People who cook in the garden want pizza with a blistered crust, which a kitchen oven or kettle barbecue rarely gives. They need a portable charcoal pizza oven that stands on a garden table, takes one large pizza at a time and can be carried back to the shed by one person. It sells through chain stores at a low price, at 50,000 a year, so cost weighs heavily in every choice.

It must take the standard 15-inch square baking stone. The cook turns the pizza every half minute or so, and must be able to add fuel without disturbing the food. Ash is emptied cold. There is no electricity. The oven lives outdoors and will be rained on. The buyer finishes the assembly with a screwdriver. Gloves are acceptable for handling fuel, but the mouth is opened and closed with a bare hand.

| Need | Target or limit |
|---|---|
| Baking stone | 381 x 381 x 12 mm, corners R12; 1 to 3 mm play a side |
| Size in use, everything fitted | within 1000 long x 700 wide x 850 mm high |
| Mass, empty, with stone | 18 kg at most |
| Clear height over the stone | 90 mm at least |
| Load on the stone | 20 N |
| Charcoal in one filling | 4 litres at least, weighing up to 15 N |
| Stone temperature | 260 to 370 °C, within 20 minutes |
| Sideways push at the highest point | 40 N without tipping |
| Force to open the mouth | 15 N at most |
| Force to open for refuelling | 30 N at most |
| Gaps round closed openings | 2 mm at most |
| Bare-hand grip at full heat | 70 °C at most where the fingers close |

---

**Where the fire goes**

The stone fixes the plan: 381 mm square, plus play. The fire can lie under it, beside it or behind it. Under it, the charcoal heats the base of the pizza directly while the topping waits for gas to find its way round the stone. Beside it, one edge of the pizza burns, and a 150 mm fuel basket widens the body from 454 to about 604 mm; legs that spread as I want them would then pass 750 mm, over the 700 mm limit. Behind it costs only length, which I have. So the stone lies in the front of a tunnel, the charcoal burns at the back, and a chimney near the mouth, 86 mm in, draws the flame forward over the food. Fuel goes in from the rear, away from the pizza.

The roof is an arch, because one rolled sheet gives roof and sides and is stiff for its thickness. A single skin would be lighter, but the outside would then be as hot as the roof over the food. I use two: an inner arch of 0.6 mm stainless 430, left bare, and an outer one of 0.8 mm DC01 in stove paint, 23 mm apart. A drawn rim at each end holds them apart.

**Stone and floor**

The floor pan is 1 mm DC01 with a drawn seat 386 mm square, so the stone has 2.5 mm a side. The seat is 16 mm deep and four 5 mm ribs carry the stone, which puts its top 1 mm above the deck and level with the sill. The seat's rear wall keeps a peel from pushing the stone into the fire. A 60 mm hole lets a finger lift the stone out.

**Air**

The narrowest part of the flue is the stub that the chimney stands on, with a 61.5 mm bore: 2,970 mm². Sixteen slots in the rear plate give 16 x 180.6 = 2,890 mm², and 32 in the fire box give 32 x 184 = 5,900 mm². Inlets of 8,800 mm² mean that the flue sets the flow. There is no damper; the cook controls heat by the amount of charcoal.

**A drawer that must not tip out**

The basket is 380 x 150 x 98 mm, its upper sides leaning in under the arch. Inside, 378 x 148 x 41 mm below and a mean 322 x 148 x 56 mm above make 4.96 litres. It is stainless 430, since it sits in the coals. Telescopic slides would carry it neatly, but grease and balls do not last beside a fire, and they cost too much here. It slides on two folded guides instead.

The drawer weighs about 2.2 kg and the charcoal 1.5 kg, so 36 N. It overbalances after some 40 mm of travel. Two ears on the basket's front wall therefore run 4 mm below the feet of the inner arch and hold the nose down. At 110 mm out they are 34 mm inside the guides' ends, so the drawer droops by 4/34, about 7 degrees, and can be let go while charcoal is added. A little further out the ears come free, and the hand must carry the drawer. Burning charcoal could then fall, so a stop must hold the drawer at 70 mm until it is released cold. It can't be a fixed lug, since the drawer has to come out for the ash; a catch that no tug frees while the coals burn has to be worked out. At 70 mm a rear row of slots in the grate would hang over the table and drop embers on it, so the grate has a front row only: 20 x 280 = 5,600 mm², still more than the flue. Past 79 mm that row hangs over the table too, which the stop must also prevent. Filling through the gap and burning on the front row alone have to be tried.

The bent steel handle bolts through a mica plate, the rear plate and the basket wall into nuts on a brace, which takes its leverage to the basket's front wall. The ash tray slides out once the drawer is away.

**A door that hangs**

A side hinge would swing a hot 458 mm door through the place where the cook stands with a peel. A door that lifts off needs no hinge or latch. Two hooks drop through slots in the front rim; their sloping tongues draw the door in, and it comes free after a lift of about 6 mm. The door is 0.8 mm stainless 430 with a drawn rim, and a 1.5 mm stiffener spreads the grip's leverage. The bakelite grip stands 32 mm off on a bracket of stainless 304, which conducts about a third as well as mild steel.

**Legs and a knock on the chimney**

The chimney top is at 734 mm. Empty, the oven weighs 156 N, with its centre of mass about 303 mm behind the mouth. Upright legs on the same seats would put the outer edges of the feet 186 mm from the middle: 156 x 186 / 734 = 40 N to tip it sideways, with no margin. Splayed at 29 degrees, the feet reach 302 mm at the front and 272 mm at the rear, and the figure rises to about 61 N. Rearward is now the worst direction: 156 x 239 / 734 = 51 N.

The thin floor can't take leg loads directly, so a hat-section beam of 1.2 mm steel ties each pair. On an uneven table two diagonal feet carry everything, about 100 N each. Even if nothing relieved the beam before its middle, 100 N x 300 mm over a section modulus of 284 mm³ gives 106 MPa, below the 140 MPa or more at which DC01 yields cold. The beams' temperature has to be measured: near 300 °C the steel has lost about a third of that, and they would need thicker sheet. Each leg is welded to a 3 mm plate and held by two M5 screws, so the oven packs with its legs off and the buyer needs only a screwdriver. Folding legs would add four hinges and locks for no need in the brief.

The chimney, 0.6 mm stainless 304, slips over the stub and lifts off for carrying. The stub runs 79 mm up inside it, to hold it upright.

**Making 50,000 a year**

That volume pays for press tools. Rims, floor pan, saddle, door, rear plate and ash tray are blanked and drawn, which asks for generous corner radii and shallow walls. The arches are blanked flat with their flue holes, bent at the edges and rolled. Fire box and basket are blanked with all their slots and folded on a brake, with reliefs at the corners; the sill takes one bend. Guides, hooks, stiffener, brace and bracket come from progressive dies. The leg beams are roll formed and the legs stamped and folded. Chimney and stub are sawn tube. The grip is compression moulded round a brass insert, the feet are injection moulded and the badge is die cast. Body parts get stove paint after welding; the legs, which stay cooler, get powder.

I buy the stone, mica plate, screws, washers, nuts, insert, badge clips and the handle's end plug.

**Order of assembly**

The front beam gets its nuts, then the floor pan and sill. The fire box gets its guides and the rear beam and joins the pan. Inner arch, rims and stub follow; the outer arch is lowered over the stub and the saddle closes the joint. The body is painted. The coated legs, with their feet in, are screwed on. Ash tray, drawer and stone go in, then the door is hung and the chimney set on its stub.

**Check against the brief**

- Stone: met, 2.5 mm a side and about 1 mm at the corners. A stone with corners sharper than about R9.5 would foul the seat.
- Size: met, 915 x 604 x 734 mm over handle, grip and feet.
- Mass: met, about 16 kg.
- Carrying by one person: not shown. The body has no handholds, and door and drawer can slip out; a safe hold and a way to secure them have to be worked out.
- Clear height: missed at the sides. It is 110 mm under the stub, 127 mm under the crown and at least 90 mm within 125 mm of the middle, but the arch comes down to 24 mm over the stone's side edges. Unless the buyer accepts that for flat pizza, the arches must rise 66 mm, with more steel to heat, and the chimney must be cut by as much to keep its top at 734 mm.
- Load on the stone: to be tested; it lies on four ribs.
- Charcoal: met for volume, 4.96 litres. With 15 N in it and the drawer at 70 mm, the guides' ends take about 25 N each; their strength when hot has yet to be calculated.
- Stone temperature and warm-up: to be tested.
- Push at the top: met by calculation while the drawer is in, 51 N at worst with everything shut. With the door off and the loaded drawer hanging 110 mm out, the centre of mass moves back to about 360 mm, and it takes 165 x 182 / 734 = 41 N to tip the oven. This sets the place of the rear beam and legs: 20 mm further forward they would leave 37 N. With the drawer stopped at 70 mm it is 165 x 191 / 734 = 43 N. Missed with the drawer out for the ash: about 134 x 202 / 734 = 37 N tips the oven forward. The chimney must therefore come off first, which lowers the highest point to 482 mm.
- Opening the mouth: met, the door weighs about 6.8 N.
- Turning the pizza: to be tried. The hot door comes off every half minute and has nowhere to go, so the oven needs a rest for it.
- Refuelling force: met only while the hand carries the drawer's overhang, 36 N x 0.4 friction = 14 N. A hand that only pulls reaches 30 N at about 75 mm out, because the ears and guides then press with 74 N in all. Missed beyond that. At the 70 mm stop it is 65 N x 0.4 = 26 N, but the 0.4 is a guess and 0.46 would use up the 30 N, so the pull must be measured.
- Gaps: missed at the door when it hangs off centre. The door needs room to expand, but the crown's 1.2 mm will do at the sides too. It is therefore 458 mm wide, which leaves a gap of 1.6 mm at crown and sides; at 460 mm the two short sides would have 2.5 mm. But the hooks' 14 mm tongues have 1 mm a side in their 16 mm slots, so the door can hang 1 mm to one side, which opens the other to 2.5 mm. One slot must be narrowed to 14.8 mm; the door then strays 0.4 mm at most and the gap stays within 1.9 mm as drawn. That leaves hardly 0.1 mm for errors in rolling and drawing, so a tolerance sum must come before the tools. The drawer's plate closes on the rim, with 1 mm at the fire box.
- Grip: to be tested. I estimate under 70 °C from 14 mm out, but about 140 °C at the butt, and more behind a sooted door. That is near the limit for bakelite, and fingers must stay off that end. A collar 30 mm out stops them, and the grip runs on for a hand's breadth, 94 mm, beyond it. A test behind a sooted door must show whether the collar stands far enough out and the butt survives; if not, the bracket must be longer.
- Rain: to be tested. The chimney is open at the top, so rain can reach the stone; the hole in the floor and two in the fire box let it out.
- Low price: not costed.

The drawer handle needs gloves, as the brief allows.

The drawer stop, the narrower hook slot, the rest for the door and the means for safe carrying are not yet in the model that follows, which also still has the low arches and the uncut chimney. The oven can't be released without the stop, which guards against burns, nor before the clear height is settled.

design.py (build123d, millimetres) builds the pieces and their assembly, and ends with product, the parts list, where each made piece names the folder of its shop programs. Its other words: bodies: what moves as one, the first standing still; joins: how the copies of a body hold; joints: a tree, each at 0 in the pose drawn; after: joints that move first; lifts_off: kept on by its weight, or free to be pulled out; loose: taken away before the rest moves; flexible: thin and springy; stops: copies that meet at the end of a range; order: each copy with the way it comes from, and how far; show: about six seconds of the product at work; comes_out: pulls right out; carries: the load of its use; yearly: how many are made in a year; spec: the ratings, loads, sizes and flows of such a product.

FILE: design.py
"""Portable 15-inch charcoal pizza oven."""
from math import cos, radians, sin, tan

from build123d import *


# Sheet gauges
THIN, SKIN, BASE_T, STOUT, STIFFENER_T, BRACKET_T = 0.6, 0.8, 1.0, 1.2, 1.5, 2
DRAW_R, EDGE_R, BURR = 2, 1, 0.1  # inside radius of drawn rims; corners of blanks; room for a trimmed edge

# Shell: all arches share one axis
AXIS_Z, ARCH_R, ARCH_W, SHOULDER_R, SKIRT_Z = 132, 252, 454, 25, 216
BODY_L, SETBACK = 590, 1
LINER_R, LINER_W, RIM_DEPTH, RIM_Z = 228, 450, 12, 233
ARCH_L, INSIDE_W = BODY_L - 2 * SETBACK, ARCH_W - 2 * SKIN

# Floor pan, with the seat for a standard 15-inch square stone
STONE, STONE_T, STONE_R, STONE_PLAY = 381, 12, 12, 2.5
DECK_Z, DECK_Y0, DECK_Y1 = 231, 3, 433
SEAT_DEPTH, SEAT_R, SEAT_ROOT_R, SEAT_LIP_R, VENT_D = 16, 18, 2.5, 5, 60
RIB_H, RIB_W, RIB_SLOPE, RIB_R = 5, 30, 30, 5
RIBS, RIB_L = (-140, -65, 65, 140), 320
SILL_W, SILL_DEPTH, SILL_EAR_H = 402, 19, 13
SEAT, SEAT_Y, DECK_L = STONE + 2 * STONE_PLAY, (DECK_Y0 + DECK_Y1) / 2, DECK_Y1 - DECK_Y0
PAN_Z, STONE_Z = DECK_Z - SEAT_DEPTH - BASE_T, DECK_Z - SEAT_DEPTH + RIB_H
SILL_H = DECK_Z + BASE_T - SKIRT_Z

# Fire box, guides and ash tray
BOX_Z, BOX_FLANGE, RELIEF = 160, 15, 2.5
BOX_L, BOX_H = BODY_L - SETBACK - DECK_Y1, DECK_Z - BASE_T - BOX_Z
BOX_FRONT_W = INSIDE_W - 8
SLOT_W, SLOT_PITCH, BOX_SLOT_L, BOX_SLOT_Z, BOX_SLOT_X, BOX_SLOTS = 6, 16, 32, 32, 100, 8
RUNNER_X, RUNNER_L, RUNNER_W, RUNNER_H = 85, 110, 8, 4
DRAIN_D, DRAIN_AT = 6, (165, 135)
GUIDE_X, GUIDE_L, GUIDE_H, GUIDE_FOOT, GUIDE_LEDGE, GUIDE_LIP = 177.5, 146, 31, 34, 15, 12
ASH_W, ASH_L, ASH_DEPTH, ASH_RIM = 352, 142, 14, 9

# Charcoal tray
BASKET_W, BASKET_L, BASKET_H, BASKET_SIDE = 380, 150, 98, 42
GRATE_SLOTS, GRATE_SLOT_L, GRATE_ROW, WING_SLOTS, WING_SLOT_L = 20, 48, -29, 7, 50
FLAME_D, FLAME_Z, FLAME_SLOT, FLAME_X, FLAME_LEAN = 32, 66, (50, 12), (46, 80, 114), 30
EAR_SPAN, EAR_H, EAR_R, EAR_PLAY = 430, 20, 3, 4
BRACE_W, BRACE_CROWN, BRACE_H, BRACE_TOE, BRACE_LAND, BRACE_Z = 118, 92, 95, 25, 6, 3
BACK_R, BACK_W, BACK_Z = 255.5, 462, 156
INLET, INLET_X, INLET_Z, INLET_PITCH, INLETS = (22, 9), 142, 178, 19, 8
HANDLE_D, HANDLE_WALL, HANDLE_R, HANDLE_OUT, HANDLE_DROP, HANDLE_BEND, HANDLE_Z = 25, 1.5, 60, 55, 90, 70, 262
HANDLE_PLATE, HANDLE_PLATE_T, HANDLE_HOLES, PLATE_R = (90, 56), 2, (64, 32), 5
MICA_T, BUNG_HEAD, BUNG_L, BUNG_RIBS = 1.5, 4, 12, (3, 6, 9)
BASKET_Z = BOX_Z + BASE_T + GUIDE_H
EAR_Z = DECK_Z - EAR_PLAY - EAR_H / 2 - BASKET_Z
WING = BASKET_H - BASKET_SIDE  # the sides lean in at 45 degrees, under the arch

# Door
DOOR_R, DOOR_W, DOOR_Z, DOOR_DEPTH, DOOR_CORNER = 254, 458, 218, 8, 5
HOOK_X, HOOK_Z, HOOK_W, HOOK_PAD, HOOK_PLAY = 60, 362, 28, 18, 0.3
TONGUE_W, TONGUE_L, TONGUE_SLOPE, TONGUE_KNEE, HOOK_SLOT = 14, 8, 50, 9, (16, 8)
STIFFENER_W, STIFFENER_L, STIFFENER_DEPTH = 60, 154, 6.5
BADGE_Z, BADGE_T, BADGE_RELIEF, BADGE_BORDER = 339, 1.5, 1, 2
BADGE_HALF = [(0, -19.5), (32, -9.5), (32, 9), (18.5, 12), (18.5, 19)]
BADGE_PANEL, BADGE_PANEL_Z = (37, 12), 13
PEG_D, PEG_HOLE, BADGE_PEGS, BADGE_PEG_L = 3, 3.4, 40, 5
CLIP_D, CLIP_CONE_D, CLIP_BORE, CLIP_H, CLIP_T = 9.7, 6.5, 2.8, 1.3, 0.2
GRIP_Z, BRACKET_W, BRACKET_H, BRACKET_CROWN, BRACKET_HOLES = 301, 52, 29, 25, 41
BRACKET_RISE = 32
GRIP_SIDE = [(15, 0), (16, 26), (16.5, 50), (16.5, 74), (16.5, 92), (16.5, 104), (17, 114), (13, 122), (7, 125), (1.5, 126)]  # half width, along the grip
GRIP_COLLAR = [(0, 28.5), (22, 29.5), (22, 31.5), (0, 32.5)]  # radius, along the grip; it stands over the wall between two pockets
GRIP_OVAL, GRIP_SECTIONS = 0.68, 37
GRIP_PEGS, POCKET, POCKET_AT, POCKET_ROOF = 15, (16, 14), (21, 40, 61, 82, 103), 5.5

# Chimney
FLUE_Y, SADDLE, SADDLE_Z, SADDLE_CORNER, SADDLE_DEPTH = 86, 112, 390, 4, 14
CHIMNEY_D, CHIMNEY_Z, CHIMNEY_TOP = 67, 403, 734
COLLAR_D, COLLAR_SHOULDER_D, COLLAR_SHOULDER_Z, COLLAR_NECK_Z, COLLAR_R = 74, 71.5, 8, 11, 2.5
WEEP_D, WEEP_Z = 1.5, 3.5
COLLAR_H, NECK_D = 32, CHIMNEY_D - 2 * THIN - 0.35
STUB_D, STUB_WALL, STUB_Z, STUB_L, FLUE_HOLE, ROOF_HOLE = 63.5, 1, 342, 140, 63.85, 66

# Legs
LEG_X, LEG_Y, SPLAY = 158.5, (82, 520), 29
LEG_W, LEG_DEPTH, LEG_FACET, SOLE, SOLE_PROUD = 44, 28, 13, 4, 0.25
LEG_LIP, LEG_BEND_R, PLUG_H, PLUG_WALL, PLUG_GRIP = 8, 1.5, 16, 2, 0.5
WINDOW, WINDOW_AT, BARB_PLAY = 6, 5, 0.7
BEAM_L, BEAM_W, BEAM_CROWN, BEAM_DEPTH = 440, 88, 62, 10
LEG_PLATE, LEG_PLATE_T, LEG_PLATE_X, LEG_SCREW_X, LEG_SCREWS = (80, 56), 3, 155, 126, 36
LEG_SEATS = (PAN_Z - BEAM_DEPTH, BOX_Z - BEAM_DEPTH)
FRONT_RISE, REAR_RISE = (z - LEG_PLATE_T - SOLE for z in LEG_SEATS)
LEVEL = Plane.XY.rotated((0, SPLAY, 0))  # the horizontal, for a leg that is built along z
LEG_END = STOUT / 2 * sin(radians(SPLAY))  # a square-cut edge stands so far past the sheet's middle

# All screws are M5, each on a lock washer
SCREW_D, SCREW_L, HANDLE_SCREW_L, SCREW_HOLE, NUT_HOLE, WIDE_HOLE = 5, 10, 12, 5.5, 6, 7
WASHER_T, INSERT_D, INSERT_L = 0.6, 6, 8

UP = (Align.CENTER, Align.CENTER, Align.MIN)
DOWN = (Align.CENTER, Align.CENTER, Align.MAX)


def mirrored(half):
    """Points of the right half, then those of the left half, in one run."""
    return half + [(-x, y) for x, y in reversed(half) if x]


def folded(points, t, radius=None):
    """Section of a sheet that is folded along this middle line."""
    with BuildSketch() as section:
        with BuildLine():
            FilletPolyline(points, radius=(radius or t) + t / 2)
        trace(line_width=t)
    return section.sketch


def hat(width, crown, rise, t):
    """Middle line of a hat section that stands on its two flanges."""
    return mirrored([(width / 2, t / 2), ((crown - t) / 2, t / 2), ((crown - t) / 2, rise - t / 2)])


def arch(radius, width, bottom, inset=0, corner=0):
    """An arch about the shell's axis, on upright sides that end at the height bottom."""
    with BuildSketch() as outline:
        Circle(radius - inset)
        with Locations((0, bottom - AXIS_Z)):
            Rectangle(width - 2 * inset, radius, align=(Align.CENTER, Align.MIN), mode=Mode.INTERSECT)
        fillet(outline.vertices().group_by(Axis.Y)[1], SHOULDER_R - inset)
        if corner:
            fillet(outline.vertices().group_by(Axis.Y)[0], corner)
    return outline.sketch


def cup(outline, depth, inset=0):
    """What lies within the outside of a shallow drawn cover, or with inset=SKIN within its inside."""
    with BuildPart() as form:
        with BuildSketch(Plane.XY.offset(inset)):
            add(outline)
            if inset:
                offset(amount=-inset)
        extrude(amount=depth - inset)
        fillet(form.edges().group_by(Axis.Z)[0], DRAW_R + SKIN - inset)
    return form.part


def basin(deck, well, depth, below=0):
    """What lies under a deck with a drawn well: under its upper face, or under a face so far below."""
    with BuildPart() as form:
        with Locations((0, 0, -below)):
            Box(*deck, 2 * depth - below, align=DOWN)
        with BuildSketch():
            RectangleRounded(well[0] + 2 * below, well[1] + 2 * below, SEAT_R + below)
        extrude(amount=-depth - below, mode=Mode.SUBTRACT)
        fillet(form.faces().filter_by(Plane.XY).sort_by(Axis.Z)[1].edges(), SEAT_ROOT_R + below)
        fillet(form.faces().sort_by(Axis.Z)[-1].inner_wires()[0].edges(), SEAT_LIP_R - below)
    return form.part


def make_outer_arch():
    with BuildPart() as shell:
        with BuildSketch(Plane.XZ):
            add(arch(ARCH_R, ARCH_W, SKIRT_Z))
            add(arch(ARCH_R, ARCH_W, SKIRT_Z, SKIN), mode=Mode.SUBTRACT)
        extrude(amount=-ARCH_L)
        with Locations((0, FLUE_Y - SETBACK, ARCH_R)):
            Hole(ROOF_HOLE / 2)
    return shell.part


def make_inner_arch():
    # The roof of the oven, bare stainless over the food, with an air gap over it and two feet on the deck
    deck = DECK_Z - AXIS_Z
    with BuildPart() as liner:
        for inset, mode in ((0, Mode.ADD), (THIN, Mode.SUBTRACT)):
            with BuildSketch(Plane.XZ) as section:
                Circle(LINER_R - inset)
                with Locations((0, deck + THIN - inset)):
                    Rectangle(LINER_W, 4 * THIN, align=(Align.CENTER, Align.MAX))
                fillet(section.vertices().group_by(Axis.Y)[-1].sort_by(Axis.X)[1:3], THIN + inset)
                split(bisect_by=Plane.ZX.offset(deck - inset))
            extrude(amount=ARCH_L, dir=(0, 1, 0), mode=mode)
        with Locations((0, FLUE_Y - SETBACK, LINER_R)):
            Hole(FLUE_HOLE / 2)
    return liner.part


def rim_outline():
    with BuildSketch() as band:
        add(arch(ARCH_R, ARCH_W, SKIRT_Z, SKIN))
        Circle(LINER_R, mode=Mode.SUBTRACT)
    return band.sketch


def make_rim():
    # A channel whose flanges hold the two arches apart; at the front, its slots take the door's hooks
    with BuildPart() as rim:
        add(cup(rim_outline(), RIM_DEPTH))
        add(cup(rim_outline(), RIM_DEPTH, SKIN), mode=Mode.SUBTRACT)
        split(bisect_by=Plane.ZX.offset(RIM_Z - AXIS_Z))
        with BuildSketch(), Locations(mirrored([(HOOK_X, HOOK_Z - AXIS_Z + HOOK_SLOT[1] / 2)])):
            RectangleRounded(*HOOK_SLOT, EDGE_R)
        extrude(amount=SKIN, mode=Mode.SUBTRACT)
    return rim.part


def floor_form(below=0):
    """What lies under the floor pan's upper face, or under a face so far below it."""
    floor, shrink = -SEAT_DEPTH - below, 2 * below * tan(radians(RIB_SLOPE / 2))
    with BuildPart() as form:
        add(basin((INSIDE_W - 2 * below, DECK_L), (SEAT, SEAT), SEAT_DEPTH, below))
        sides = form.edges().group_by(Axis.Z)[-1].sort_by(Axis.X)
        fillet([sides[0], sides[-1]], DRAW_R + BASE_T - below)
        for y in RIBS:
            for rise in (0, RIB_H):
                less = shrink + 2 * rise / tan(radians(RIB_SLOPE))
                with BuildSketch(Plane((0, y, floor + rise))):
                    SlotOverall(RIB_L - less, RIB_W - less)
            loft(ruled=True)
        fillet(form.edges().filter_by_position(Axis.Z, floor + RIB_H - 0.1, floor + RIB_H + 0.1), RIB_R - below)
        bottom = form.faces().filter_by(Plane.XY).sort_by(Axis.Z)[1]
        fillet([edge for root in bottom.inner_wires() for edge in root.edges()], RIB_R + below)
    return form.part


def make_floor_pan():
    # The stone lies on four ribs; a finger through the vent lifts it out of its seat
    with BuildPart() as pan:
        add(floor_form())
        add(floor_form(BASE_T), mode=Mode.SUBTRACT)
        with Locations((0, 0, SKIRT_Z - DECK_Z)), GridLocations(INSIDE_W, 0, 2, 1):
            Box(4 * BASE_T, DECK_L, 2 * SEAT_DEPTH, align=DOWN, mode=Mode.SUBTRACT)
        Hole(VENT_D / 2)
    return pan.part


SILL_LINE = [(BASE_T / 2, 0), (BASE_T / 2, SILL_H - BASE_T / 2), (SILL_DEPTH, SILL_H - BASE_T / 2)]


def make_sill():
    # Level with the stone; its ears close the body under the rim
    with BuildPart() as sill:
        with BuildSketch(Plane.YZ):
            add(folded(SILL_LINE, BASE_T))
        extrude(amount=SILL_W / 2, both=True)
        Box(LINER_W, BASE_T, SILL_EAR_H, align=(Align.CENTER, Align.MIN, Align.MIN))
    return sill.part


BOX_ACROSS = mirrored([((INSIDE_W - BASE_T) / 2, BOX_H), ((INSIDE_W - BASE_T) / 2, BASE_T / 2)])
BOX_ALONG = [(-BOX_FLANGE, BOX_H - BASE_T / 2), (BASE_T / 2, BOX_H - BASE_T / 2), (BASE_T / 2, BASE_T / 2), (BOX_L, BASE_T / 2)]


def make_fire_box():
    # Open at the rear; the ash tray slides on two runners, and two holes let rain out
    with BuildPart() as box:
        with BuildSketch(Plane.XZ.offset(-RELIEF)):
            add(folded(BOX_ACROSS, BASE_T))
        extrude(amount=BOX_L - RELIEF, dir=(0, 1, 0))
        with BuildSketch(Plane.YZ):
            add(folded(BOX_ALONG, BASE_T))
        extrude(amount=BOX_FRONT_W / 2, both=True)
        with BuildSketch(Plane.YZ), Locations((BOX_L / 2, BOX_SLOT_Z)), GridLocations(SLOT_PITCH, 0, BOX_SLOTS, 1):
            SlotOverall(BOX_SLOT_L, SLOT_W, rotation=90)
        extrude(amount=INSIDE_W, both=True, mode=Mode.SUBTRACT)
        with BuildSketch(Plane.XZ), Locations(mirrored([(BOX_SLOT_X, BOX_SLOT_Z)])), GridLocations(SLOT_PITCH, 0, BOX_SLOTS, 1):
            SlotOverall(BOX_SLOT_L, SLOT_W, rotation=90)
        extrude(amount=-BASE_T, mode=Mode.SUBTRACT)
        for z, mode in ((BASE_T, Mode.ADD), (0, Mode.SUBTRACT)):
            with BuildSketch(Plane.XY.offset(z)), Locations(mirrored([(RUNNER_X, BOX_L / 2)])):
                SlotOverall(RUNNER_L + 2 * RUNNER_H, RUNNER_W + 2 * RUNNER_H, rotation=90)
            extrude(amount=RUNNER_H, taper=45, mode=mode)
        with Locations(mirrored([DRAIN_AT])):
            Hole(DRAIN_D / 2)
    return box.part


BEAM_LINE = hat(BEAM_W, BEAM_CROWN, BEAM_DEPTH, STOUT)


def make_leg_beam():
    # Ties a pair of splayed legs together under the thin floor, and houses their nuts
    with BuildPart() as beam:
        with BuildSketch(Plane.YZ):
            add(folded(BEAM_LINE, STOUT))
        extrude(amount=BEAM_L / 2, both=True)
        with GridLocations(2 * LEG_SCREW_X, LEG_SCREWS, 2, 2):
            Hole(NUT_HOLE / 2)
    return beam.part


GUIDE_LINE = [(GUIDE_FOOT, BASE_T / 2), (0, BASE_T / 2), (0, GUIDE_H - BASE_T / 2),
              (GUIDE_LEDGE, GUIDE_H - BASE_T / 2), (GUIDE_LEDGE, GUIDE_H + GUIDE_LIP)]


def make_tray_guide():
    # Its web guides the ash tray, its ledge and lip the basket
    with BuildPart() as guide:
        with BuildSketch(Plane.XZ):
            add(folded(GUIDE_LINE, BASE_T))
        extrude(amount=GUIDE_L / 2, both=True)
    return guide.part


def saddle_outline():
    with BuildSketch() as outline:
        RectangleRounded(SADDLE, SADDLE, SADDLE_CORNER)
    return outline.sketch


def make_saddle():
    with BuildPart() as saddle:
        add(cup(saddle_outline(), SADDLE_DEPTH))
        add(cup(saddle_outline(), SADDLE_DEPTH, SKIN), mode=Mode.SUBTRACT)
        with Locations((0, 0, SADDLE_Z - AXIS_Z)):
            Cylinder(ARCH_R, 2 * SADDLE, rotation=(90, 0, 0), mode=Mode.SUBTRACT)
        Hole(FLUE_HOLE / 2)
    return saddle.part


def tube(d, bore, length):
    with BuildPart() as pipe:
        Cylinder(d / 2, length, align=UP)
        Hole(bore / 2)
    return pipe.part


def make_flue_stub():
    # Runs up past the collar, so that the chimney's own wall bears on it when knocked
    return tube(STUB_D, STUB_D - 2 * STUB_WALL, STUB_L)


def make_chimney():
    return tube(CHIMNEY_D, CHIMNEY_D - 2 * THIN, CHIMNEY_TOP - CHIMNEY_Z)


def collar_form(inset=0):
    """What lies within the collar's outside, or so far inside it, running on past both ends."""
    flare = (COLLAR_D - COLLAR_SHOULDER_D) / 2
    with BuildPart() as form:
        with BuildSketch(Plane.XZ) as profile:
            Polygon(mirrored([(COLLAR_D / 2 + flare, -COLLAR_SHOULDER_Z), (COLLAR_SHOULDER_D / 2, COLLAR_SHOULDER_Z),
                              (NECK_D / 2, COLLAR_NECK_Z), (NECK_D / 2, COLLAR_H + 2 * COLLAR_R)]), align=None)
            fillet(profile.vertices(), COLLAR_R)
            if inset:
                offset(amount=-inset)
            split(bisect_by=Plane.YZ)
        revolve()
    return form.part


def make_collar():
    # Its skirt stands on the saddle; its neck is fast in the chimney and slips over the stub
    with BuildPart() as collar:
        add(collar_form())
        add(collar_form(THIN), mode=Mode.SUBTRACT)
        Cylinder(COLLAR_D, COLLAR_H, align=UP, mode=Mode.INTERSECT)
        with BuildSketch(Plane.XZ), Locations((0, WEEP_Z)):
            Circle(WEEP_D / 2)
        extrude(amount=COLLAR_D, mode=Mode.SUBTRACT)
    return collar.part


LEG_LINE = [(y, x) for x, y in mirrored([
    (LEG_W / 2 - LEG_LIP, STOUT / 2), ((LEG_W - STOUT) / 2, STOUT / 2),
    ((LEG_W - STOUT) / 2, LEG_DEPTH - STOUT / 2 - LEG_FACET), ((LEG_W - STOUT) / 2 - LEG_FACET, LEG_DEPTH - STOUT / 2)])]


def leg(rise):
    """A faceted channel with two lips, both ends cut level, and a window for the foot's barb."""
    with BuildLine(Plane.XY.offset(-LEG_DEPTH)) as section:
        FilletPolyline(LEG_LINE, radius=LEG_BEND_R + STOUT / 2)
    between = LEVEL.offset(LEG_END) * Box(2 * rise, 2 * LEG_W, rise - 2 * LEG_END, align=UP)
    middle = [(Face.extrude(edge, (0, 0, 2 * rise)) & between).face() for edge in section.edges()]
    with BuildPart() as channel:
        thicken(middle, STOUT / 2, both=True)
        with BuildSketch(Plane.YZ.offset(LEG_DEPTH)), Locations((0, WINDOW_AT)):
            RectangleRounded(WINDOW, WINDOW, EDGE_R)
        extrude(amount=2 * STOUT, both=True, mode=Mode.SUBTRACT)
    return channel.part


def make_front_leg():
    return leg(FRONT_RISE)


def make_rear_leg():
    return leg(REAR_RISE)


def leg_outline(grow):
    """The closed outline of a leg, so far outside the middle of its sheet."""
    with BuildSketch() as outline:
        Polygon(LEG_LINE[-2:0:-1], align=None)
        offset(amount=grow, kind=Kind.INTERSECTION)
        fillet(outline.vertices(), LEG_BEND_R + max(grow + STOUT / 2, 0))
    return outline.sketch


def make_foot():
    with BuildPart() as foot:
        with BuildSketch(Plane.XY.offset(STOUT)):
            add(leg_outline(STOUT / 2 + SOLE_PROUD))
        extrude(amount=-LEG_DEPTH, taper=0.5)
        split(bisect_by=LEVEL, keep=Keep.BOTTOM)
        # A hollow plug, squeezed between the leg's walls and lips; its barb catches in the window
        with BuildSketch(Plane.XY.offset(-PLUG_H)):
            add(leg_outline(PLUG_GRIP - STOUT / 2))
        extrude(amount=2 * PLUG_H, taper=0.5)
        chamfer(foot.edges().group_by(Axis.Z)[-1], BARB_PLAY)
        split(bisect_by=LEVEL.offset(-SOLE))
        with BuildSketch(Plane.XZ), Locations((LEG_DEPTH, WINDOW_AT - WINDOW / 2 + BARB_PLAY)):
            Polygon((0, 0), (0, EDGE_R), (-PLUG_WALL, WINDOW), (-PLUG_WALL, 0), align=None)
        extrude(amount=WINDOW / 2 - BARB_PLAY, both=True)
        with BuildPart(mode=Mode.SUBTRACT):
            with BuildSketch(Plane.XY.offset(PLUG_H)):
                add(leg_outline(-STOUT / 2 - PLUG_WALL))
            extrude(amount=-2 * PLUG_H, taper=1)
            split(bisect_by=LEVEL)
    return foot.part


def door_outline():
    return arch(DOOR_R, DOOR_W, DOOR_Z, corner=DOOR_CORNER)

def make_door():
    with BuildPart() as door:
        add(cup(door_outline(), DOOR_DEPTH))
        add(cup(door_outline(), DOOR_DEPTH, SKIN), mode=Mode.SUBTRACT)
        with Locations(mirrored([(BRACKET_HOLES / 2, GRIP_Z - AXIS_Z)])):
            Hole(SCREW_HOLE / 2)
        with Locations(mirrored([(BADGE_PEGS / 2, BADGE_Z - AXIS_Z)])):
            Hole(PEG_HOLE / 2)
    return door.part


STIFFENER_LINE = mirrored([((STIFFENER_W - STIFFENER_T) / 2, z) for z in (STIFFENER_DEPTH, STIFFENER_T / 2)])


def make_door_stiffener():
    # Carries the grip's leverage out to the door's rim; the badge's pegs pass through its upper holes
    with BuildPart() as stiffener:
        with BuildSketch(Plane.XZ):
            add(folded(STIFFENER_LINE, STIFFENER_T))
        extrude(amount=STIFFENER_L / 2, both=True)
        with GridLocations(BRACKET_HOLES, 0, 2, 1):
            Hole(NUT_HOLE / 2)
        with Locations(mirrored([(BADGE_PEGS / 2, BADGE_Z - GRIP_Z)])):
            Hole(NUT_HOLE / 2)
    return stiffener.part


SLOPE = Vector(0, -cos(radians(TONGUE_SLOPE)), sin(radians(TONGUE_SLOPE)))  # the door lifts off this way
HOOK_LINE = [(STOUT / 2, -HOOK_PAD), (STOUT / 2, STOUT / 2), (TONGUE_KNEE, STOUT / 2),
             (TONGUE_KNEE - TONGUE_L * SLOPE.Y, STOUT / 2 - TONGUE_L * SLOPE.Z)]
HOOK_SHOULDER = DOOR_DEPTH - SKIN - HOOK_PLAY

def make_door_hook():
    # The tongue drops behind the rim and draws the door in; the flat rests in the slot, the shoulders stop it inward
    with BuildPart() as hook:
        with BuildSketch(Plane.YZ):
            add(folded(HOOK_LINE, STOUT))
        extrude(amount=HOOK_W / 2, both=True)
        with Locations(mirrored([((HOOK_W + TONGUE_W) / 2, HOOK_SHOULDER)])):
            Box(HOOK_W, HOOK_W, HOOK_W, align=(Align.CENTER, Align.MIN, Align.CENTER), mode=Mode.SUBTRACT)
    return hook.part


def make_badge():
    with BuildPart() as badge:
        with BuildSketch() as shield:
            Polygon(mirrored(BADGE_HALF), align=None)
        extrude(amount=BADGE_T + BADGE_RELIEF, taper=3)
        with BuildSketch(Plane.XY.offset(BADGE_T)):
            add(shield.sketch)
            offset(amount=-BADGE_BORDER, kind=Kind.INTERSECTION)
            with Locations((0, BADGE_PANEL_Z)):
                Rectangle(*BADGE_PANEL, mode=Mode.SUBTRACT)
                Rectangle(*(size - 2 * BADGE_BORDER for size in BADGE_PANEL))
        extrude(amount=BADGE_RELIEF, mode=Mode.SUBTRACT)
        # Two pegs, held by push-on clips inside the door
        with GridLocations(BADGE_PEGS, 0, 2, 1):
            Cylinder(PEG_D / 2, BADGE_PEG_L, align=DOWN)
    return badge.part


def make_badge_clip():
    # Push-on fixing washer whose prongs bite into a 3 mm peg, drawn without the slits between them
    underside = [(CLIP_D / 2, 0), (CLIP_CONE_D / 2, 0), (CLIP_BORE / 2, CLIP_H - CLIP_T)]
    with BuildPart() as clip:
        with BuildSketch(Plane.XZ):
            Polygon(underside + [(r, z + CLIP_T) for r, z in reversed(underside)], align=None)
        revolve()
    return clip.part


BRACKET_LINE = hat(BRACKET_W, BRACKET_CROWN, BRACKET_RISE, BRACKET_T)


def make_grip_bracket():
    # Stands the grip off the hot door
    with BuildPart() as bracket:
        with BuildSketch(Plane.XZ):
            add(folded(BRACKET_LINE, BRACKET_T))
        extrude(amount=BRACKET_H / 2, both=True)
        corners = bracket.edges().filter_by(Axis.Z).group_by(Axis.X)
        fillet(corners[0] + corners[-1], 2 * EDGE_R)
        with GridLocations(BRACKET_HOLES / 2, 0, 3, 1):
            Hole(SCREW_HOLE / 2)
        with GridLocations(0, GRIP_PEGS, 1, 2):
            Hole(PEG_HOLE / 2)
    return bracket.part


def grip_pockets():
    with BuildPart() as pockets:
        with BuildSketch(Plane.XZ.offset(-POCKET_ROOF)), Locations([(0, z) for z in POCKET_AT]):
            RectangleRounded(*POCKET, 3 * EDGE_R)
        extrude(amount=BRACKET_H, taper=-1.5)
    return pockets.part


def grip_form():
    side = Spline(GRIP_SIDE)
    with BuildPart() as form:
        for half, along, _ in (side @ (n / GRIP_SECTIONS) for n in range(GRIP_SECTIONS + 1)):
            with BuildSketch(Plane.XY.offset(along)):
                Ellipse(half, half * GRIP_OVAL)
        loft()
    return form.part


def make_grip():
    form = grip_form()
    with BuildPart() as grip:
        add(form)
        # A collar keeps the fingers off the hot end
        with BuildSketch(Plane.XZ):
            Polygon(GRIP_COLLAR, align=None)
        revolve()
        # Cored out from below; a brass insert takes the screw, and two pegs stop it turning
        add(grip_pockets(), mode=Mode.SUBTRACT)
        Cylinder(INSERT_D / 2, INSERT_L, align=UP, mode=Mode.SUBTRACT)
        with GridLocations(0, GRIP_PEGS, 1, 2):
            Cylinder(PEG_D / 2, BRACKET_T, align=DOWN)
    return grip.part


def rear_outline():
    return arch(BACK_R, BACK_W, BACK_Z, corner=DOOR_CORNER)


def make_rear_plate():
    # Caps the rear of the tunnel and lets the air in under the basket
    with BuildPart() as plate:
        add(cup(rear_outline(), DOOR_DEPTH))
        add(cup(rear_outline(), DOOR_DEPTH, SKIN), mode=Mode.SUBTRACT)
        with BuildSketch(), Locations(mirrored([(INLET_X, INLET_Z - AXIS_Z)])), GridLocations(INLET_PITCH, 0, INLETS, 1):
            SlotOverall(*INLET, rotation=90)
        extrude(amount=SKIN, mode=Mode.SUBTRACT)
        with Locations((0, HANDLE_Z - AXIS_Z)), GridLocations(*HANDLE_HOLES, 2, 2):
            Hole(WIDE_HOLE / 2)
    return plate.part


BASKET_ACROSS = mirrored([((BASKET_W - BASE_T) / 2 - WING, BASKET_H), ((BASKET_W - BASE_T) / 2, BASKET_SIDE),
                          ((BASKET_W - BASE_T) / 2, BASE_T / 2)])
BASKET_ALONG = mirrored([((BASKET_L - BASE_T) / 2, BASKET_H), ((BASKET_L - BASE_T) / 2, BASE_T / 2)])


def make_basket():
    # Air rises through the grate; the flame leaves through the top and the front wall
    # The grate is slotted at the front only, so that a drawer 70 mm out drops no embers on the table
    with BuildPart() as basket:
        with BuildSketch(Plane.YZ):
            add(folded(BASKET_ALONG, BASE_T))
        extrude(amount=BASKET_W / 2 - RELIEF, both=True)
        chamfer(basket.edges().filter_by(Axis.Y).group_by(Axis.Z)[-1], WING - RELIEF)
        with BuildSketch(Plane.XZ):
            add(folded(BASKET_ACROSS, BASE_T))
        extrude(amount=BASKET_L / 2 - RELIEF, both=True)
        # Two ears on the front wall run under the inner arch's feet and keep the drawn tray from tipping out
        with BuildSketch(Plane.XZ.offset(BASKET_L / 2)), Locations((0, EAR_Z)):
            RectangleRounded(EAR_SPAN, EAR_H, EAR_R)
        extrude(amount=-BASE_T)
        with BuildSketch(), Locations((0, GRATE_ROW)), GridLocations(SLOT_PITCH, 0, GRATE_SLOTS, 1):
            SlotOverall(GRATE_SLOT_L, SLOT_W, rotation=90)
        wing = Pos((BASKET_W - BASE_T - WING) / 2, 0, BASKET_H - WING / 2) * Rot(0, 45, 0)
        with BuildSketch(wing, Rot(0, 0, 180) * wing), GridLocations(0, SLOT_PITCH, 1, WING_SLOTS):
            SlotOverall(WING_SLOT_L, SLOT_W)
        with BuildSketch(Plane.XZ.offset(BASKET_L / 2)), Locations((0, FLAME_Z)):
            Circle(FLAME_D / 2)
            for side in (1, -1):
                with Locations([(side * x, 0) for x in FLAME_X]):
                    SlotOverall(*FLAME_SLOT, rotation=90 + side * FLAME_LEAN)
        with BuildSketch(Plane.XZ.offset(-BASKET_L / 2)), Locations((0, HANDLE_Z - BASKET_Z)), GridLocations(*HANDLE_HOLES, 2, 2):
            Circle(WIDE_HOLE / 2)
        extrude(amount=BASE_T, both=True, mode=Mode.SUBTRACT)
    return basket.part


BRACE_L = BASKET_L - 2 * BASE_T
BRACE_LINE = hat(BRACE_W, BRACE_CROWN, BRACE_L, BASE_T)


def make_basket_brace():
    # Sprung in between the end walls; it holds the handle's nuts and carries its leverage to the front wall
    with BuildPart() as brace:
        with BuildSketch():
            add(folded(BRACE_LINE, BASE_T))
        extrude(amount=BRACE_H)
        with BuildSketch(Plane.YZ):
            Polygon((0, BRACE_TOE), (BRACE_LAND, BRACE_TOE), (BRACE_L - BRACE_LAND, BRACE_H), (0, BRACE_H), align=None)
        extrude(amount=BRACE_W, both=True, mode=Mode.SUBTRACT)
        with Locations(Plane.XZ), Locations((0, HANDLE_Z - BASKET_Z - BRACE_Z)), GridLocations(*HANDLE_HOLES, 2, 2):
            Hole(NUT_HOLE / 2)
    return brace.part


def make_handle_plate(thickness=HANDLE_PLATE_T):
    with BuildPart() as plate:
        with BuildSketch():
            RectangleRounded(*HANDLE_PLATE, PLATE_R)
        extrude(amount=thickness)
        with GridLocations(*HANDLE_HOLES, 2, 2):
            Hole(NUT_HOLE / 2)
    return plate.part


def make_mica_gasket():
    # Slows the heat on its way from the rear plate to the handle
    return make_handle_plate(MICA_T)


def make_tube_plug():
    with BuildPart() as plug:
        Cylinder(HANDLE_D / 2, BUNG_HEAD, align=UP)
        fillet(plug.edges().sort_by(Axis.Z)[-1], 2 * EDGE_R)
        Cylinder(HANDLE_D / 2 - HANDLE_WALL - PLUG_GRIP, BUNG_L, align=DOWN)
        with Locations([(0, 0, -depth) for depth in BUNG_RIBS]):
            Cylinder(HANDLE_D / 2 - HANDLE_WALL + PLUG_GRIP, HANDLE_WALL, align=DOWN)
    return plug.part


def make_tray_handle():
    with BuildPart() as handle:
        with BuildLine():
            stem = Line((0, 0), (0, HANDLE_OUT))
            knee = JernArc(stem @ 1, stem % 1, HANDLE_R, HANDLE_BEND)
            PolarLine(knee @ 1, HANDLE_DROP, direction=knee % 1)
        with BuildSketch(Plane.XZ):
            Circle(HANDLE_D / 2)
            Circle(HANDLE_D / 2 - HANDLE_WALL, mode=Mode.SUBTRACT)
        sweep()
    return handle.part


ASH_WELL = (ASH_W - 2 * ASH_RIM, ASH_L - 2 * ASH_RIM)


def make_ash_tray():
    with BuildPart() as tray:
        add(basin((ASH_W, ASH_L), ASH_WELL, ASH_DEPTH))
        add(basin((ASH_W, ASH_L), ASH_WELL, ASH_DEPTH, THIN), mode=Mode.SUBTRACT)
        fillet(tray.edges().filter_by(Axis.Z).group_by(Axis.Z)[-1], SEAT_R + ASH_RIM)
    return tray.part


def make_leg_plate():
    with BuildPart() as plate:
        with BuildSketch():
            RectangleRounded(*LEG_PLATE, PLATE_R)
        extrude(amount=LEG_PLATE_T)
        with Locations((LEG_SCREW_X - LEG_PLATE_X, 0)), GridLocations(0, LEG_SCREWS, 1, 2):
            Hole(NUT_HOLE / 2)
    return plate.part


def make_stone():
    with BuildPart() as stone:
        with BuildSketch():
            RectangleRounded(STONE, STONE, STONE_R)
        extrude(amount=STONE_T)
    return stone.part


def make_screw(length=SCREW_L):
    # ISO 7045
    with BuildPart() as screw:
        Cylinder(4.75, 3.7, align=UP)
        fillet(screw.edges().sort_by(Axis.Z)[-1], 2)
        Cylinder(SCREW_D / 2, length, align=DOWN)
        with Locations((0, 0, 1.5)), PolarLocations(0, 2, angular_range=180):
            Box(4.8, 1, 3, align=UP, mode=Mode.SUBTRACT)
    return screw.part


def make_dome_nut():
    # DIN 1587
    with BuildPart() as nut:
        Cylinder(3.8, 10, align=UP)
        fillet(nut.edges().sort_by(Axis.Z)[-1], 3.6)
        with BuildSketch():
            RegularPolygon(4, 6, major_radius=False)
        extrude(amount=4)
        Cylinder(SCREW_D / 2, 6, align=UP, mode=Mode.SUBTRACT)
    return nut.part


def make_weld_nut():
    # ISO 21670, its projections melted down
    with BuildPart() as nut:
        Cylinder(7.75, 0.8, align=UP)
        with BuildSketch():
            RegularPolygon(4, 6, major_radius=False)
        extrude(amount=5)
        Hole(SCREW_D / 2)
    return nut.part


def make_washer():
    # DIN 6798 A, drawn pressed flat and without its teeth
    return tube(10, 5.3, WASHER_T)


def make_insert():
    return tube(INSERT_D, SCREW_D, INSERT_L).transformed(offset=(0, 0, -INSERT_L))


def forward(x, y, z):
    """A place whose z points to the front of the oven and whose y points up."""
    return Pos(x, y, z) * Rot(90, 0, 0)


def rearward(x, y, z):
    return forward(x, y, z) * Rot(0, 180, 0)


if __name__ == "__main__":
    screw, washer, dome_nut, weld_nut = make_screw(), make_washer(), make_dome_nut(), make_weld_nut()
    front_leg, rear_leg, leg_plate, foot = make_front_leg(), make_rear_leg(), make_leg_plate(), make_foot()
    rim, guide, hook, beam = make_rim(), make_tray_guide(), make_door_hook(), make_leg_beam()
    handle_screw, badge_clip = make_screw(HANDLE_SCREW_L), make_badge_clip()
    sides, flip = [Rot(0, 0, 0), Rot(0, 0, 180)], Rot(180, 0, 0)
    seats = [Pos(0, y, z) * side for y, z in zip(LEG_Y, LEG_SEATS) for side in sides]
    feet = [seat * Pos(LEG_X + rise * tan(radians(SPLAY)), 0, -LEG_PLATE_T - rise) * Rot(0, -SPLAY, 0)
            for seat, rise in zip(seats, (FRONT_RISE, FRONT_RISE, REAR_RISE, REAR_RISE))]
    leg_holes = [seat * Pos(LEG_SCREW_X, way * LEG_SCREWS / 2) for seat in seats for way in (1, -1)]
    ears = [BRACKET_HOLES / 2, -BRACKET_HOLES / 2]
    handle_holes = [(i * HANDLE_HOLES[0] / 2, HANDLE_Z + k * HANDLE_HOLES[1] / 2) for i in (1, -1) for k in (1, -1)]
    face, back = -DOOR_DEPTH - BURR, BODY_L + SKIN
    crown, handle_y = face - BRACKET_RISE, back + MICA_T + HANDLE_PLATE_T
    handle = Pos(0, handle_y, HANDLE_Z)
    handle_end = handle * Pos(0, HANDLE_OUT, -HANDLE_R) * Rot(-90 - HANDLE_BEND, 0, 0) * Pos(0, -HANDLE_R, HANDLE_DROP)
    assembly = Compound(children=[
        Pos(0, SEAT_Y, DECK_Z) * make_floor_pan(),  # Floor pan-1
        Pos(0, 0, SKIRT_Z) * make_sill(),  # Sill-1
        Pos(0, DECK_Y1, BOX_Z) * make_fire_box(),  # Fire box-1
        *[Pos(0, DECK_Y1 + BOX_L / 2, BOX_Z + BASE_T) * side * Pos(GUIDE_X, 0) * guide for side in sides],  # Tray guide
        Pos(0, SETBACK, AXIS_Z) * make_inner_arch(),  # Inner arch-1
        Pos(0, SETBACK, AXIS_Z) * make_outer_arch(),  # Outer arch-1
        rearward(0, 0, AXIS_Z) * rim,  # Rim-1
        forward(0, BODY_L, AXIS_Z) * rim,  # Rim-2
        Pos(0, FLUE_Y, SADDLE_Z) * flip * make_saddle(),  # Saddle-1
        Pos(0, FLUE_Y, STUB_Z) * make_flue_stub(),  # Flue stub-1
        Pos(0, FLUE_Y, SADDLE_Z + BURR) * make_collar(),  # Collar-1
        Pos(0, FLUE_Y, CHIMNEY_Z) * make_chimney(),  # Chimney-1
        Pos(0, SEAT_Y, STONE_Z) * make_stone(),  # Stone-1
        *[Pos(0, y, z + BEAM_DEPTH) * flip * beam for y, z in zip(LEG_Y, LEG_SEATS)],  # Leg beam
        *[seat * Pos(LEG_PLATE_X, 0, -LEG_PLATE_T) * leg_plate for seat in seats],  # Leg plate
        *[place * front_leg for place in feet[:2]],  # Front leg
        *[place * rear_leg for place in feet[2:]],  # Rear leg
        *[place * foot for place in feet],  # Foot
        *[hole * Pos(0, 0, STOUT) * weld_nut for hole in leg_holes],  # Weld nut
        *[hole * Pos(0, 0, -LEG_PLATE_T) * flip * washer for hole in leg_holes],  # Leg washer
        *[hole * Pos(0, 0, -LEG_PLATE_T - WASHER_T) * flip * screw for hole in leg_holes],  # Leg screw
        rearward(0, face, AXIS_Z) * make_door(),  # Door-1
        *[Pos(x, face + SKIN, HOOK_Z) * hook for x in (HOOK_X, -HOOK_X)],  # Door hook
        rearward(0, face + SKIN, GRIP_Z) * make_door_stiffener(),  # Door stiffener-1
        forward(0, face, BADGE_Z) * make_badge(),  # Badge-1
        *[rearward(x, face + SKIN + STIFFENER_T, BADGE_Z) * badge_clip for x in (BADGE_PEGS / 2, -BADGE_PEGS / 2)],  # Badge clip
        forward(0, face, GRIP_Z) * make_grip_bracket(),  # Grip bracket-1
        forward(0, crown, GRIP_Z) * make_grip(),  # Grip-1
        rearward(0, crown, GRIP_Z) * make_insert(),  # Insert-1
        rearward(0, crown + BRACKET_T, GRIP_Z) * washer,  # Grip washer-1
        rearward(0, crown + BRACKET_T + WASHER_T, GRIP_Z) * screw,  # Grip screw-1
        *[rearward(x, face + SKIN + STIFFENER_T, GRIP_Z) * washer for x in ears],  # Door washer
        *[rearward(x, face + SKIN + STIFFENER_T + WASHER_T, GRIP_Z) * screw for x in ears],  # Door screw
        *[forward(x, face - BRACKET_T, GRIP_Z) * Rot(0, 0, 90) * dome_nut for x in ears],  # Door nut
        Pos(0, DECK_Y1 + BASE_T + ASH_L / 2, BOX_Z + BASE_T + RUNNER_H + THIN + ASH_DEPTH) * make_ash_tray(),  # Ash tray-1
        Pos(0, BODY_L - BASKET_L / 2, BASKET_Z) * make_basket(),  # Basket-1
        Pos(0, BODY_L - BASE_T - BRACE_L, BASKET_Z + BRACE_Z) * make_basket_brace(),  # Basket brace-1
        forward(0, back, AXIS_Z) * make_rear_plate(),  # Rear plate-1
        rearward(0, back, HANDLE_Z) * make_mica_gasket(),  # Mica gasket-1
        rearward(0, back + MICA_T, HANDLE_Z) * make_handle_plate(),  # Handle plate-1
        handle * Rot(0, -90, 0) * make_tray_handle(),  # Tray handle-1
        handle_end * make_tube_plug(),  # Tube plug-1
        *[rearward(x, handle_y, z) * washer for x, z in handle_holes],  # Handle washer
        *[rearward(x, handle_y + WASHER_T, z) * handle_screw for x, z in handle_holes],  # Handle screw
        *[forward(x, BODY_L - 2 * BASE_T, z) * weld_nut for x, z in handle_holes],  # Weld nut
    ])


def made(material, finish, *names):
    return {name: {"folder": name.lower().replace(" ", "_"), "material": material, "finish": finish} for name in names}


def copies(name, count):
    return [f"{name}-{n + 1}" for n in range(count)]


def put(names, way, travel=40):
    return {"put": [names] if isinstance(names, str) else names, "from": list(way), "travel": travel}


ABOVE, BELOW, FRONT, REAR = (0, 0, 1), (0, 0, -1), (0, -1, 0), (0, 1, 0)
LEGS = list(zip(copies("Front leg", 2) + copies("Rear leg", 2), copies("Leg plate", 4), copies("Foot", 4), (1, -1, 1, -1)))
DOOR_TRAVEL, TRAY_TRAVEL, ASH_TRAVEL, CHIMNEY_TRAVEL = 280, 320, 160, 110
NUTS = {sheet: copies("Weld nut", 4 * n + 4)[-4:] for n, sheet in enumerate(("Leg beam-1", "Leg beam-2", "Basket brace-1"))}
STAINLESS = {"material": "stainless steel 304", "finish": "stainless steel"}

product = {
    "name": "Portable 15-inch charcoal pizza oven",
    "yearly": 50000,

    "pieces": {
        **made("steel DC01", "#48484a paint", "Outer arch"),
        **made("steel DC01", "black paint", "Rim", "Floor pan", "Sill", "Fire box", "Tray guide", "Saddle", "Leg beam",
               "Front leg", "Rear leg", "Leg plate", "Handle plate"),
        **made("mild steel S235", "black paint", "Flue stub", "Tray handle"),
        **made("stainless steel 430", "brushed stainless steel", "Door", "Rear plate", "Basket", "Ash tray"),
        **made("stainless steel 430", "stainless steel", "Inner arch", "Door hook", "Door stiffener", "Basket brace"),
        **made("stainless steel 304", "stainless steel", "Chimney", "Collar", "Grip bracket"),
        **made("bakelite", "black plastic", "Grip"),
        **made("TPE", "black plastic", "Foot"),
        **made("aluminium A380", "#d8d8dc paint", "Badge"),
        "Stone": {"bought": "cordierite pizza stone 381 x 381 x 12, 650 C", "material": "ceramic", "finish": "#d9c9a5 paint", "grams": 3000},
        "Mica gasket": {"bought": "mica insulating plate 90 x 56 x 1.5, 700 C, die-cut to order", "material": "mica",
                        "finish": "#cfcabd paint", "grams": 16},
        **{name: {"bought": "ISO7045 M5x10", **STAINLESS} for name in ("Leg screw", "Door screw", "Grip screw")},
        "Handle screw": {"bought": "ISO7045 M5x12", **STAINLESS},
        **{name: {"bought": "serrated lock washer DIN 6798 A 5.3", **STAINLESS}
           for name in ("Leg washer", "Door washer", "Grip washer", "Handle washer")},
        "Door nut": {"bought": "DIN1587 M5", "finish": "black zinc flake paint"},
        "Weld nut": {"bought": "flange weld nut ISO 21670 M5", **STAINLESS,
                     "threads": [{"male": False, "d": SCREW_D, "pitch": 0.8, "from": [0, 0, 0], "to": [0, 0, 5]}]},
        "Badge clip": {"bought": "push-on fixing washer for a 3 mm shaft, 9.7 x 1.3", "material": "stainless spring steel 301",
                       "finish": "stainless steel", "flexible": True},
        "Tube plug": {"bought": "ribbed silicone end plug for tube 25 x 1.5", "material": "silicone", "finish": "black rubber"},
        "Insert": {"bought": "INSERT M5x8"},
    },
    "bodies": {
        "body": ["Floor pan-1"],
        "door": ["Door-1", "Door stiffener-1", "Badge-1", "Grip bracket-1", "Grip-1", "Insert-1", "Grip washer-1", "Grip screw-1",
                 *copies("Door hook", 2), *copies("Door washer", 2), *copies("Door screw", 2), *copies("Door nut", 2),
                 *copies("Badge clip", 2)],
        "charcoal tray": ["Basket-1", "Basket brace-1", "Rear plate-1", "Mica gasket-1", "Handle plate-1", "Tray handle-1",
                          "Tube plug-1", *copies("Handle washer", 4), *copies("Handle screw", 4), *NUTS["Basket brace-1"]],
        "ash tray": ["Ash tray-1"],
        "chimney": ["Chimney-1", "Collar-1"],
    },

    "joins": [
        # Spot welds in laps
        *[["Floor pan-1", name, "weld"] for name in ("Sill-1", "Leg beam-1", "Fire box-1", "Inner arch-1", "Outer arch-1")],
        *[["Fire box-1", name, "weld"] for name in ("Leg beam-2", "Outer arch-1", *copies("Tray guide", 2))],
        *[["Inner arch-1", name, "weld"] for name in ("Rim-1", "Rim-2")],
        *[["Door-1", name, "weld"] for name in ("Door stiffener-1", *copies("Door hook", 2))],
        ["Basket-1", "Basket brace-1", "weld"], ["Basket-1", "Rear plate-1", "weld"], ["Collar-1", "Chimney-1", "weld"],
        # Projection welds
        *[[nut, sheet, "weld"] for sheet, nuts in NUTS.items() for nut in nuts],
        # TIG stitches
        *[["Outer arch-1", name, "weld"] for name in ("Rim-1", "Rim-2", "Saddle-1")],
        *[["Flue stub-1", name, "weld"] for name in ("Inner arch-1", "Saddle-1")],
        # MIG fillets
        *[[name, plate, "weld"] for name, plate, _, _ in LEGS], ["Tray handle-1", "Handle plate-1", "weld"],
        # Joins without welding
        *[[cap, name, how] for name, _, cap, _ in LEGS for how in ("press", "snap")], ["Tube plug-1", "Tray handle-1", "press"],
        *[[clip, "Badge-1", "clamp"] for clip in copies("Badge clip", 2)],
        ["Grip-1", "Insert-1", "overmould"], ["Stone-1", "Floor pan-1", "rests"],
    ],
    "joints": [
        # Off their seats, door, trays and chimney are carried by hand along any path
        {"name": "door", "type": "slide", "on": "body", "moves": "door", "at": [0, 0, HOOK_Z], "axis": list(SLOPE),
         "range": [0, DOOR_TRAVEL], "loose": True},
        {"name": "charcoal tray", "type": "slide", "on": "body", "moves": "charcoal tray", "at": [0, BODY_L, BASKET_Z], "axis": REAR,
         "range": [0, TRAY_TRAVEL], "comes_out": True},
        {"name": "ash tray", "type": "slide", "on": "body", "moves": "ash tray", "at": [0, BODY_L, BOX_Z + ASH_DEPTH], "axis": REAR,
         "range": [0, ASH_TRAVEL], "comes_out": True, "after": {"charcoal tray": TRAY_TRAVEL}},
        # The chimney is also free to turn on its stub
        {"name": "chimney", "type": "slide", "on": "body", "moves": "chimney", "at": [0, FLUE_Y, SADDLE_Z], "axis": ABOVE,
         "range": [0, CHIMNEY_TRAVEL], "comes_out": True, "lifts_off": True},
    ],
    "stops": [
        {"joint": "door", "at": 0, "between": ["Door hook-1", "Rim-1"]},
        {"joint": "charcoal tray", "at": 0, "between": ["Rear plate-1", "Rim-2"]},
        {"joint": "ash tray", "at": 0, "between": ["Ash tray-1", "Fire box-1"]},
        {"joint": "chimney", "at": 0, "between": ["Collar-1", "Saddle-1"]},
    ],
    "order": [
        {"put": ["Leg beam-1"]}, put(NUTS["Leg beam-1"], ABOVE), put("Floor pan-1", ABOVE), put("Sill-1", ABOVE),
        {"group": "rear beam", "steps": [{"put": ["Leg beam-2"]}, put(NUTS["Leg beam-2"], ABOVE)]},
        {"group": "fire box", "steps": [{"put": ["Fire box-1"]}, put(copies("Tray guide", 2), ABOVE, 80), put("@rear beam", BELOW)]},
        put("@fire box", BELOW), put("Inner arch-1", ABOVE), put("Rim-1", FRONT), put("Rim-2", REAR),
        put("Flue stub-1", ABOVE, 60), put("Outer arch-1", ABOVE, 280), put("Saddle-1", ABOVE, CHIMNEY_TRAVEL),
        # Body, legs and tray handle are each coated once welded, before feet, plug and screws go in
        *[step for name, plate, cap, side in LEGS for step in (
            {"group": name.lower(), "steps": [{"put": [plate]}, put(name, BELOW), put(cap, (side * sin(radians(SPLAY)), 0, -cos(radians(SPLAY))))]},
            put("@" + name.lower(), BELOW, 70))],
        put(copies("Leg washer", 8), BELOW), put(copies("Leg screw", 8), BELOW),
        put("Ash tray-1", REAR, ASH_TRAVEL),
        {"group": "handle", "steps": [{"put": ["Handle plate-1"]}, put("Tray handle-1", REAR),
                                      put("Tube plug-1", (0, cos(radians(HANDLE_BEND)), -sin(radians(HANDLE_BEND))))]},
        {"group": "brace", "steps": [{"put": ["Basket brace-1"]}, put(NUTS["Basket brace-1"], FRONT, BASKET_L)]},
        {"group": "tray", "steps": [{"put": ["Basket-1"]}, put("@brace", ABOVE, BASKET_H), put("Rear plate-1", REAR),
                                    put("Mica gasket-1", REAR), put("@handle", REAR),
                                    put(copies("Handle washer", 4), REAR), put(copies("Handle screw", 4), REAR)]},
        put("@tray", REAR, TRAY_TRAVEL),
        {"put": ["Stone-1"], "path": [[0, 0, STONE_T + 2], [0, -DECK_Y1, 0]]},
        # The grip is moulded round its insert, not pushed onto it
        {"group": "grip", "steps": [{"put": ["Insert-1"]}, put("Grip-1", FRONT), put("Grip bracket-1", REAR),
                                    put("Grip washer-1", REAR), put("Grip screw-1", REAR)]},
        {"group": "door", "steps": [{"put": ["Door-1"]}, put(["Door stiffener-1", *copies("Door hook", 2)], REAR), put("Badge-1", FRONT),
                                    put(copies("Badge clip", 2), REAR),
                                    put("@grip", FRONT), put(copies("Door washer", 2), REAR), put(copies("Door screw", 2), REAR),
                                    {"put": copies("Door nut", 2), "path": [[0, -SCREW_L, 0], [0, 0, DOOR_Z - GRIP_Z]]}]},
        put("@door", SLOPE),
        {"group": "chimney", "steps": [{"put": ["Collar-1"]}, put("Chimney-1", ABOVE)]},
        put("@chimney", ABOVE, CHIMNEY_TRAVEL),
    ],
    "show": [
        {"move": {"charcoal tray": 140}, "seconds": 1.2}, {"move": {"charcoal tray": 0}, "seconds": 1.2},
        {"move": {"door": DOOR_TRAVEL}, "seconds": 2}, {"move": {"door": 0}, "seconds": 1.6},
    ],
    "carries": [{"on": ["Stone-1"], "newtons": 20}, {"on": ["Basket-1"], "newtons": 15}],
    "spec": {
        "size": [915, 604, 734], "grams": 16000, "use": "outdoor",
        "hot": {"Basket-1": 600, "Basket brace-1": 600, "Stone-1": 370},
        "flows": [{"of": "air", "in": [INLET_X + INLET_PITCH / 2, BODY_L - SLOT_W, INLET_Z],
                   "out": [0, FLUE_Y, CHIMNEY_TOP - SLOT_W], "bore": SLOT_W}],
    },
}
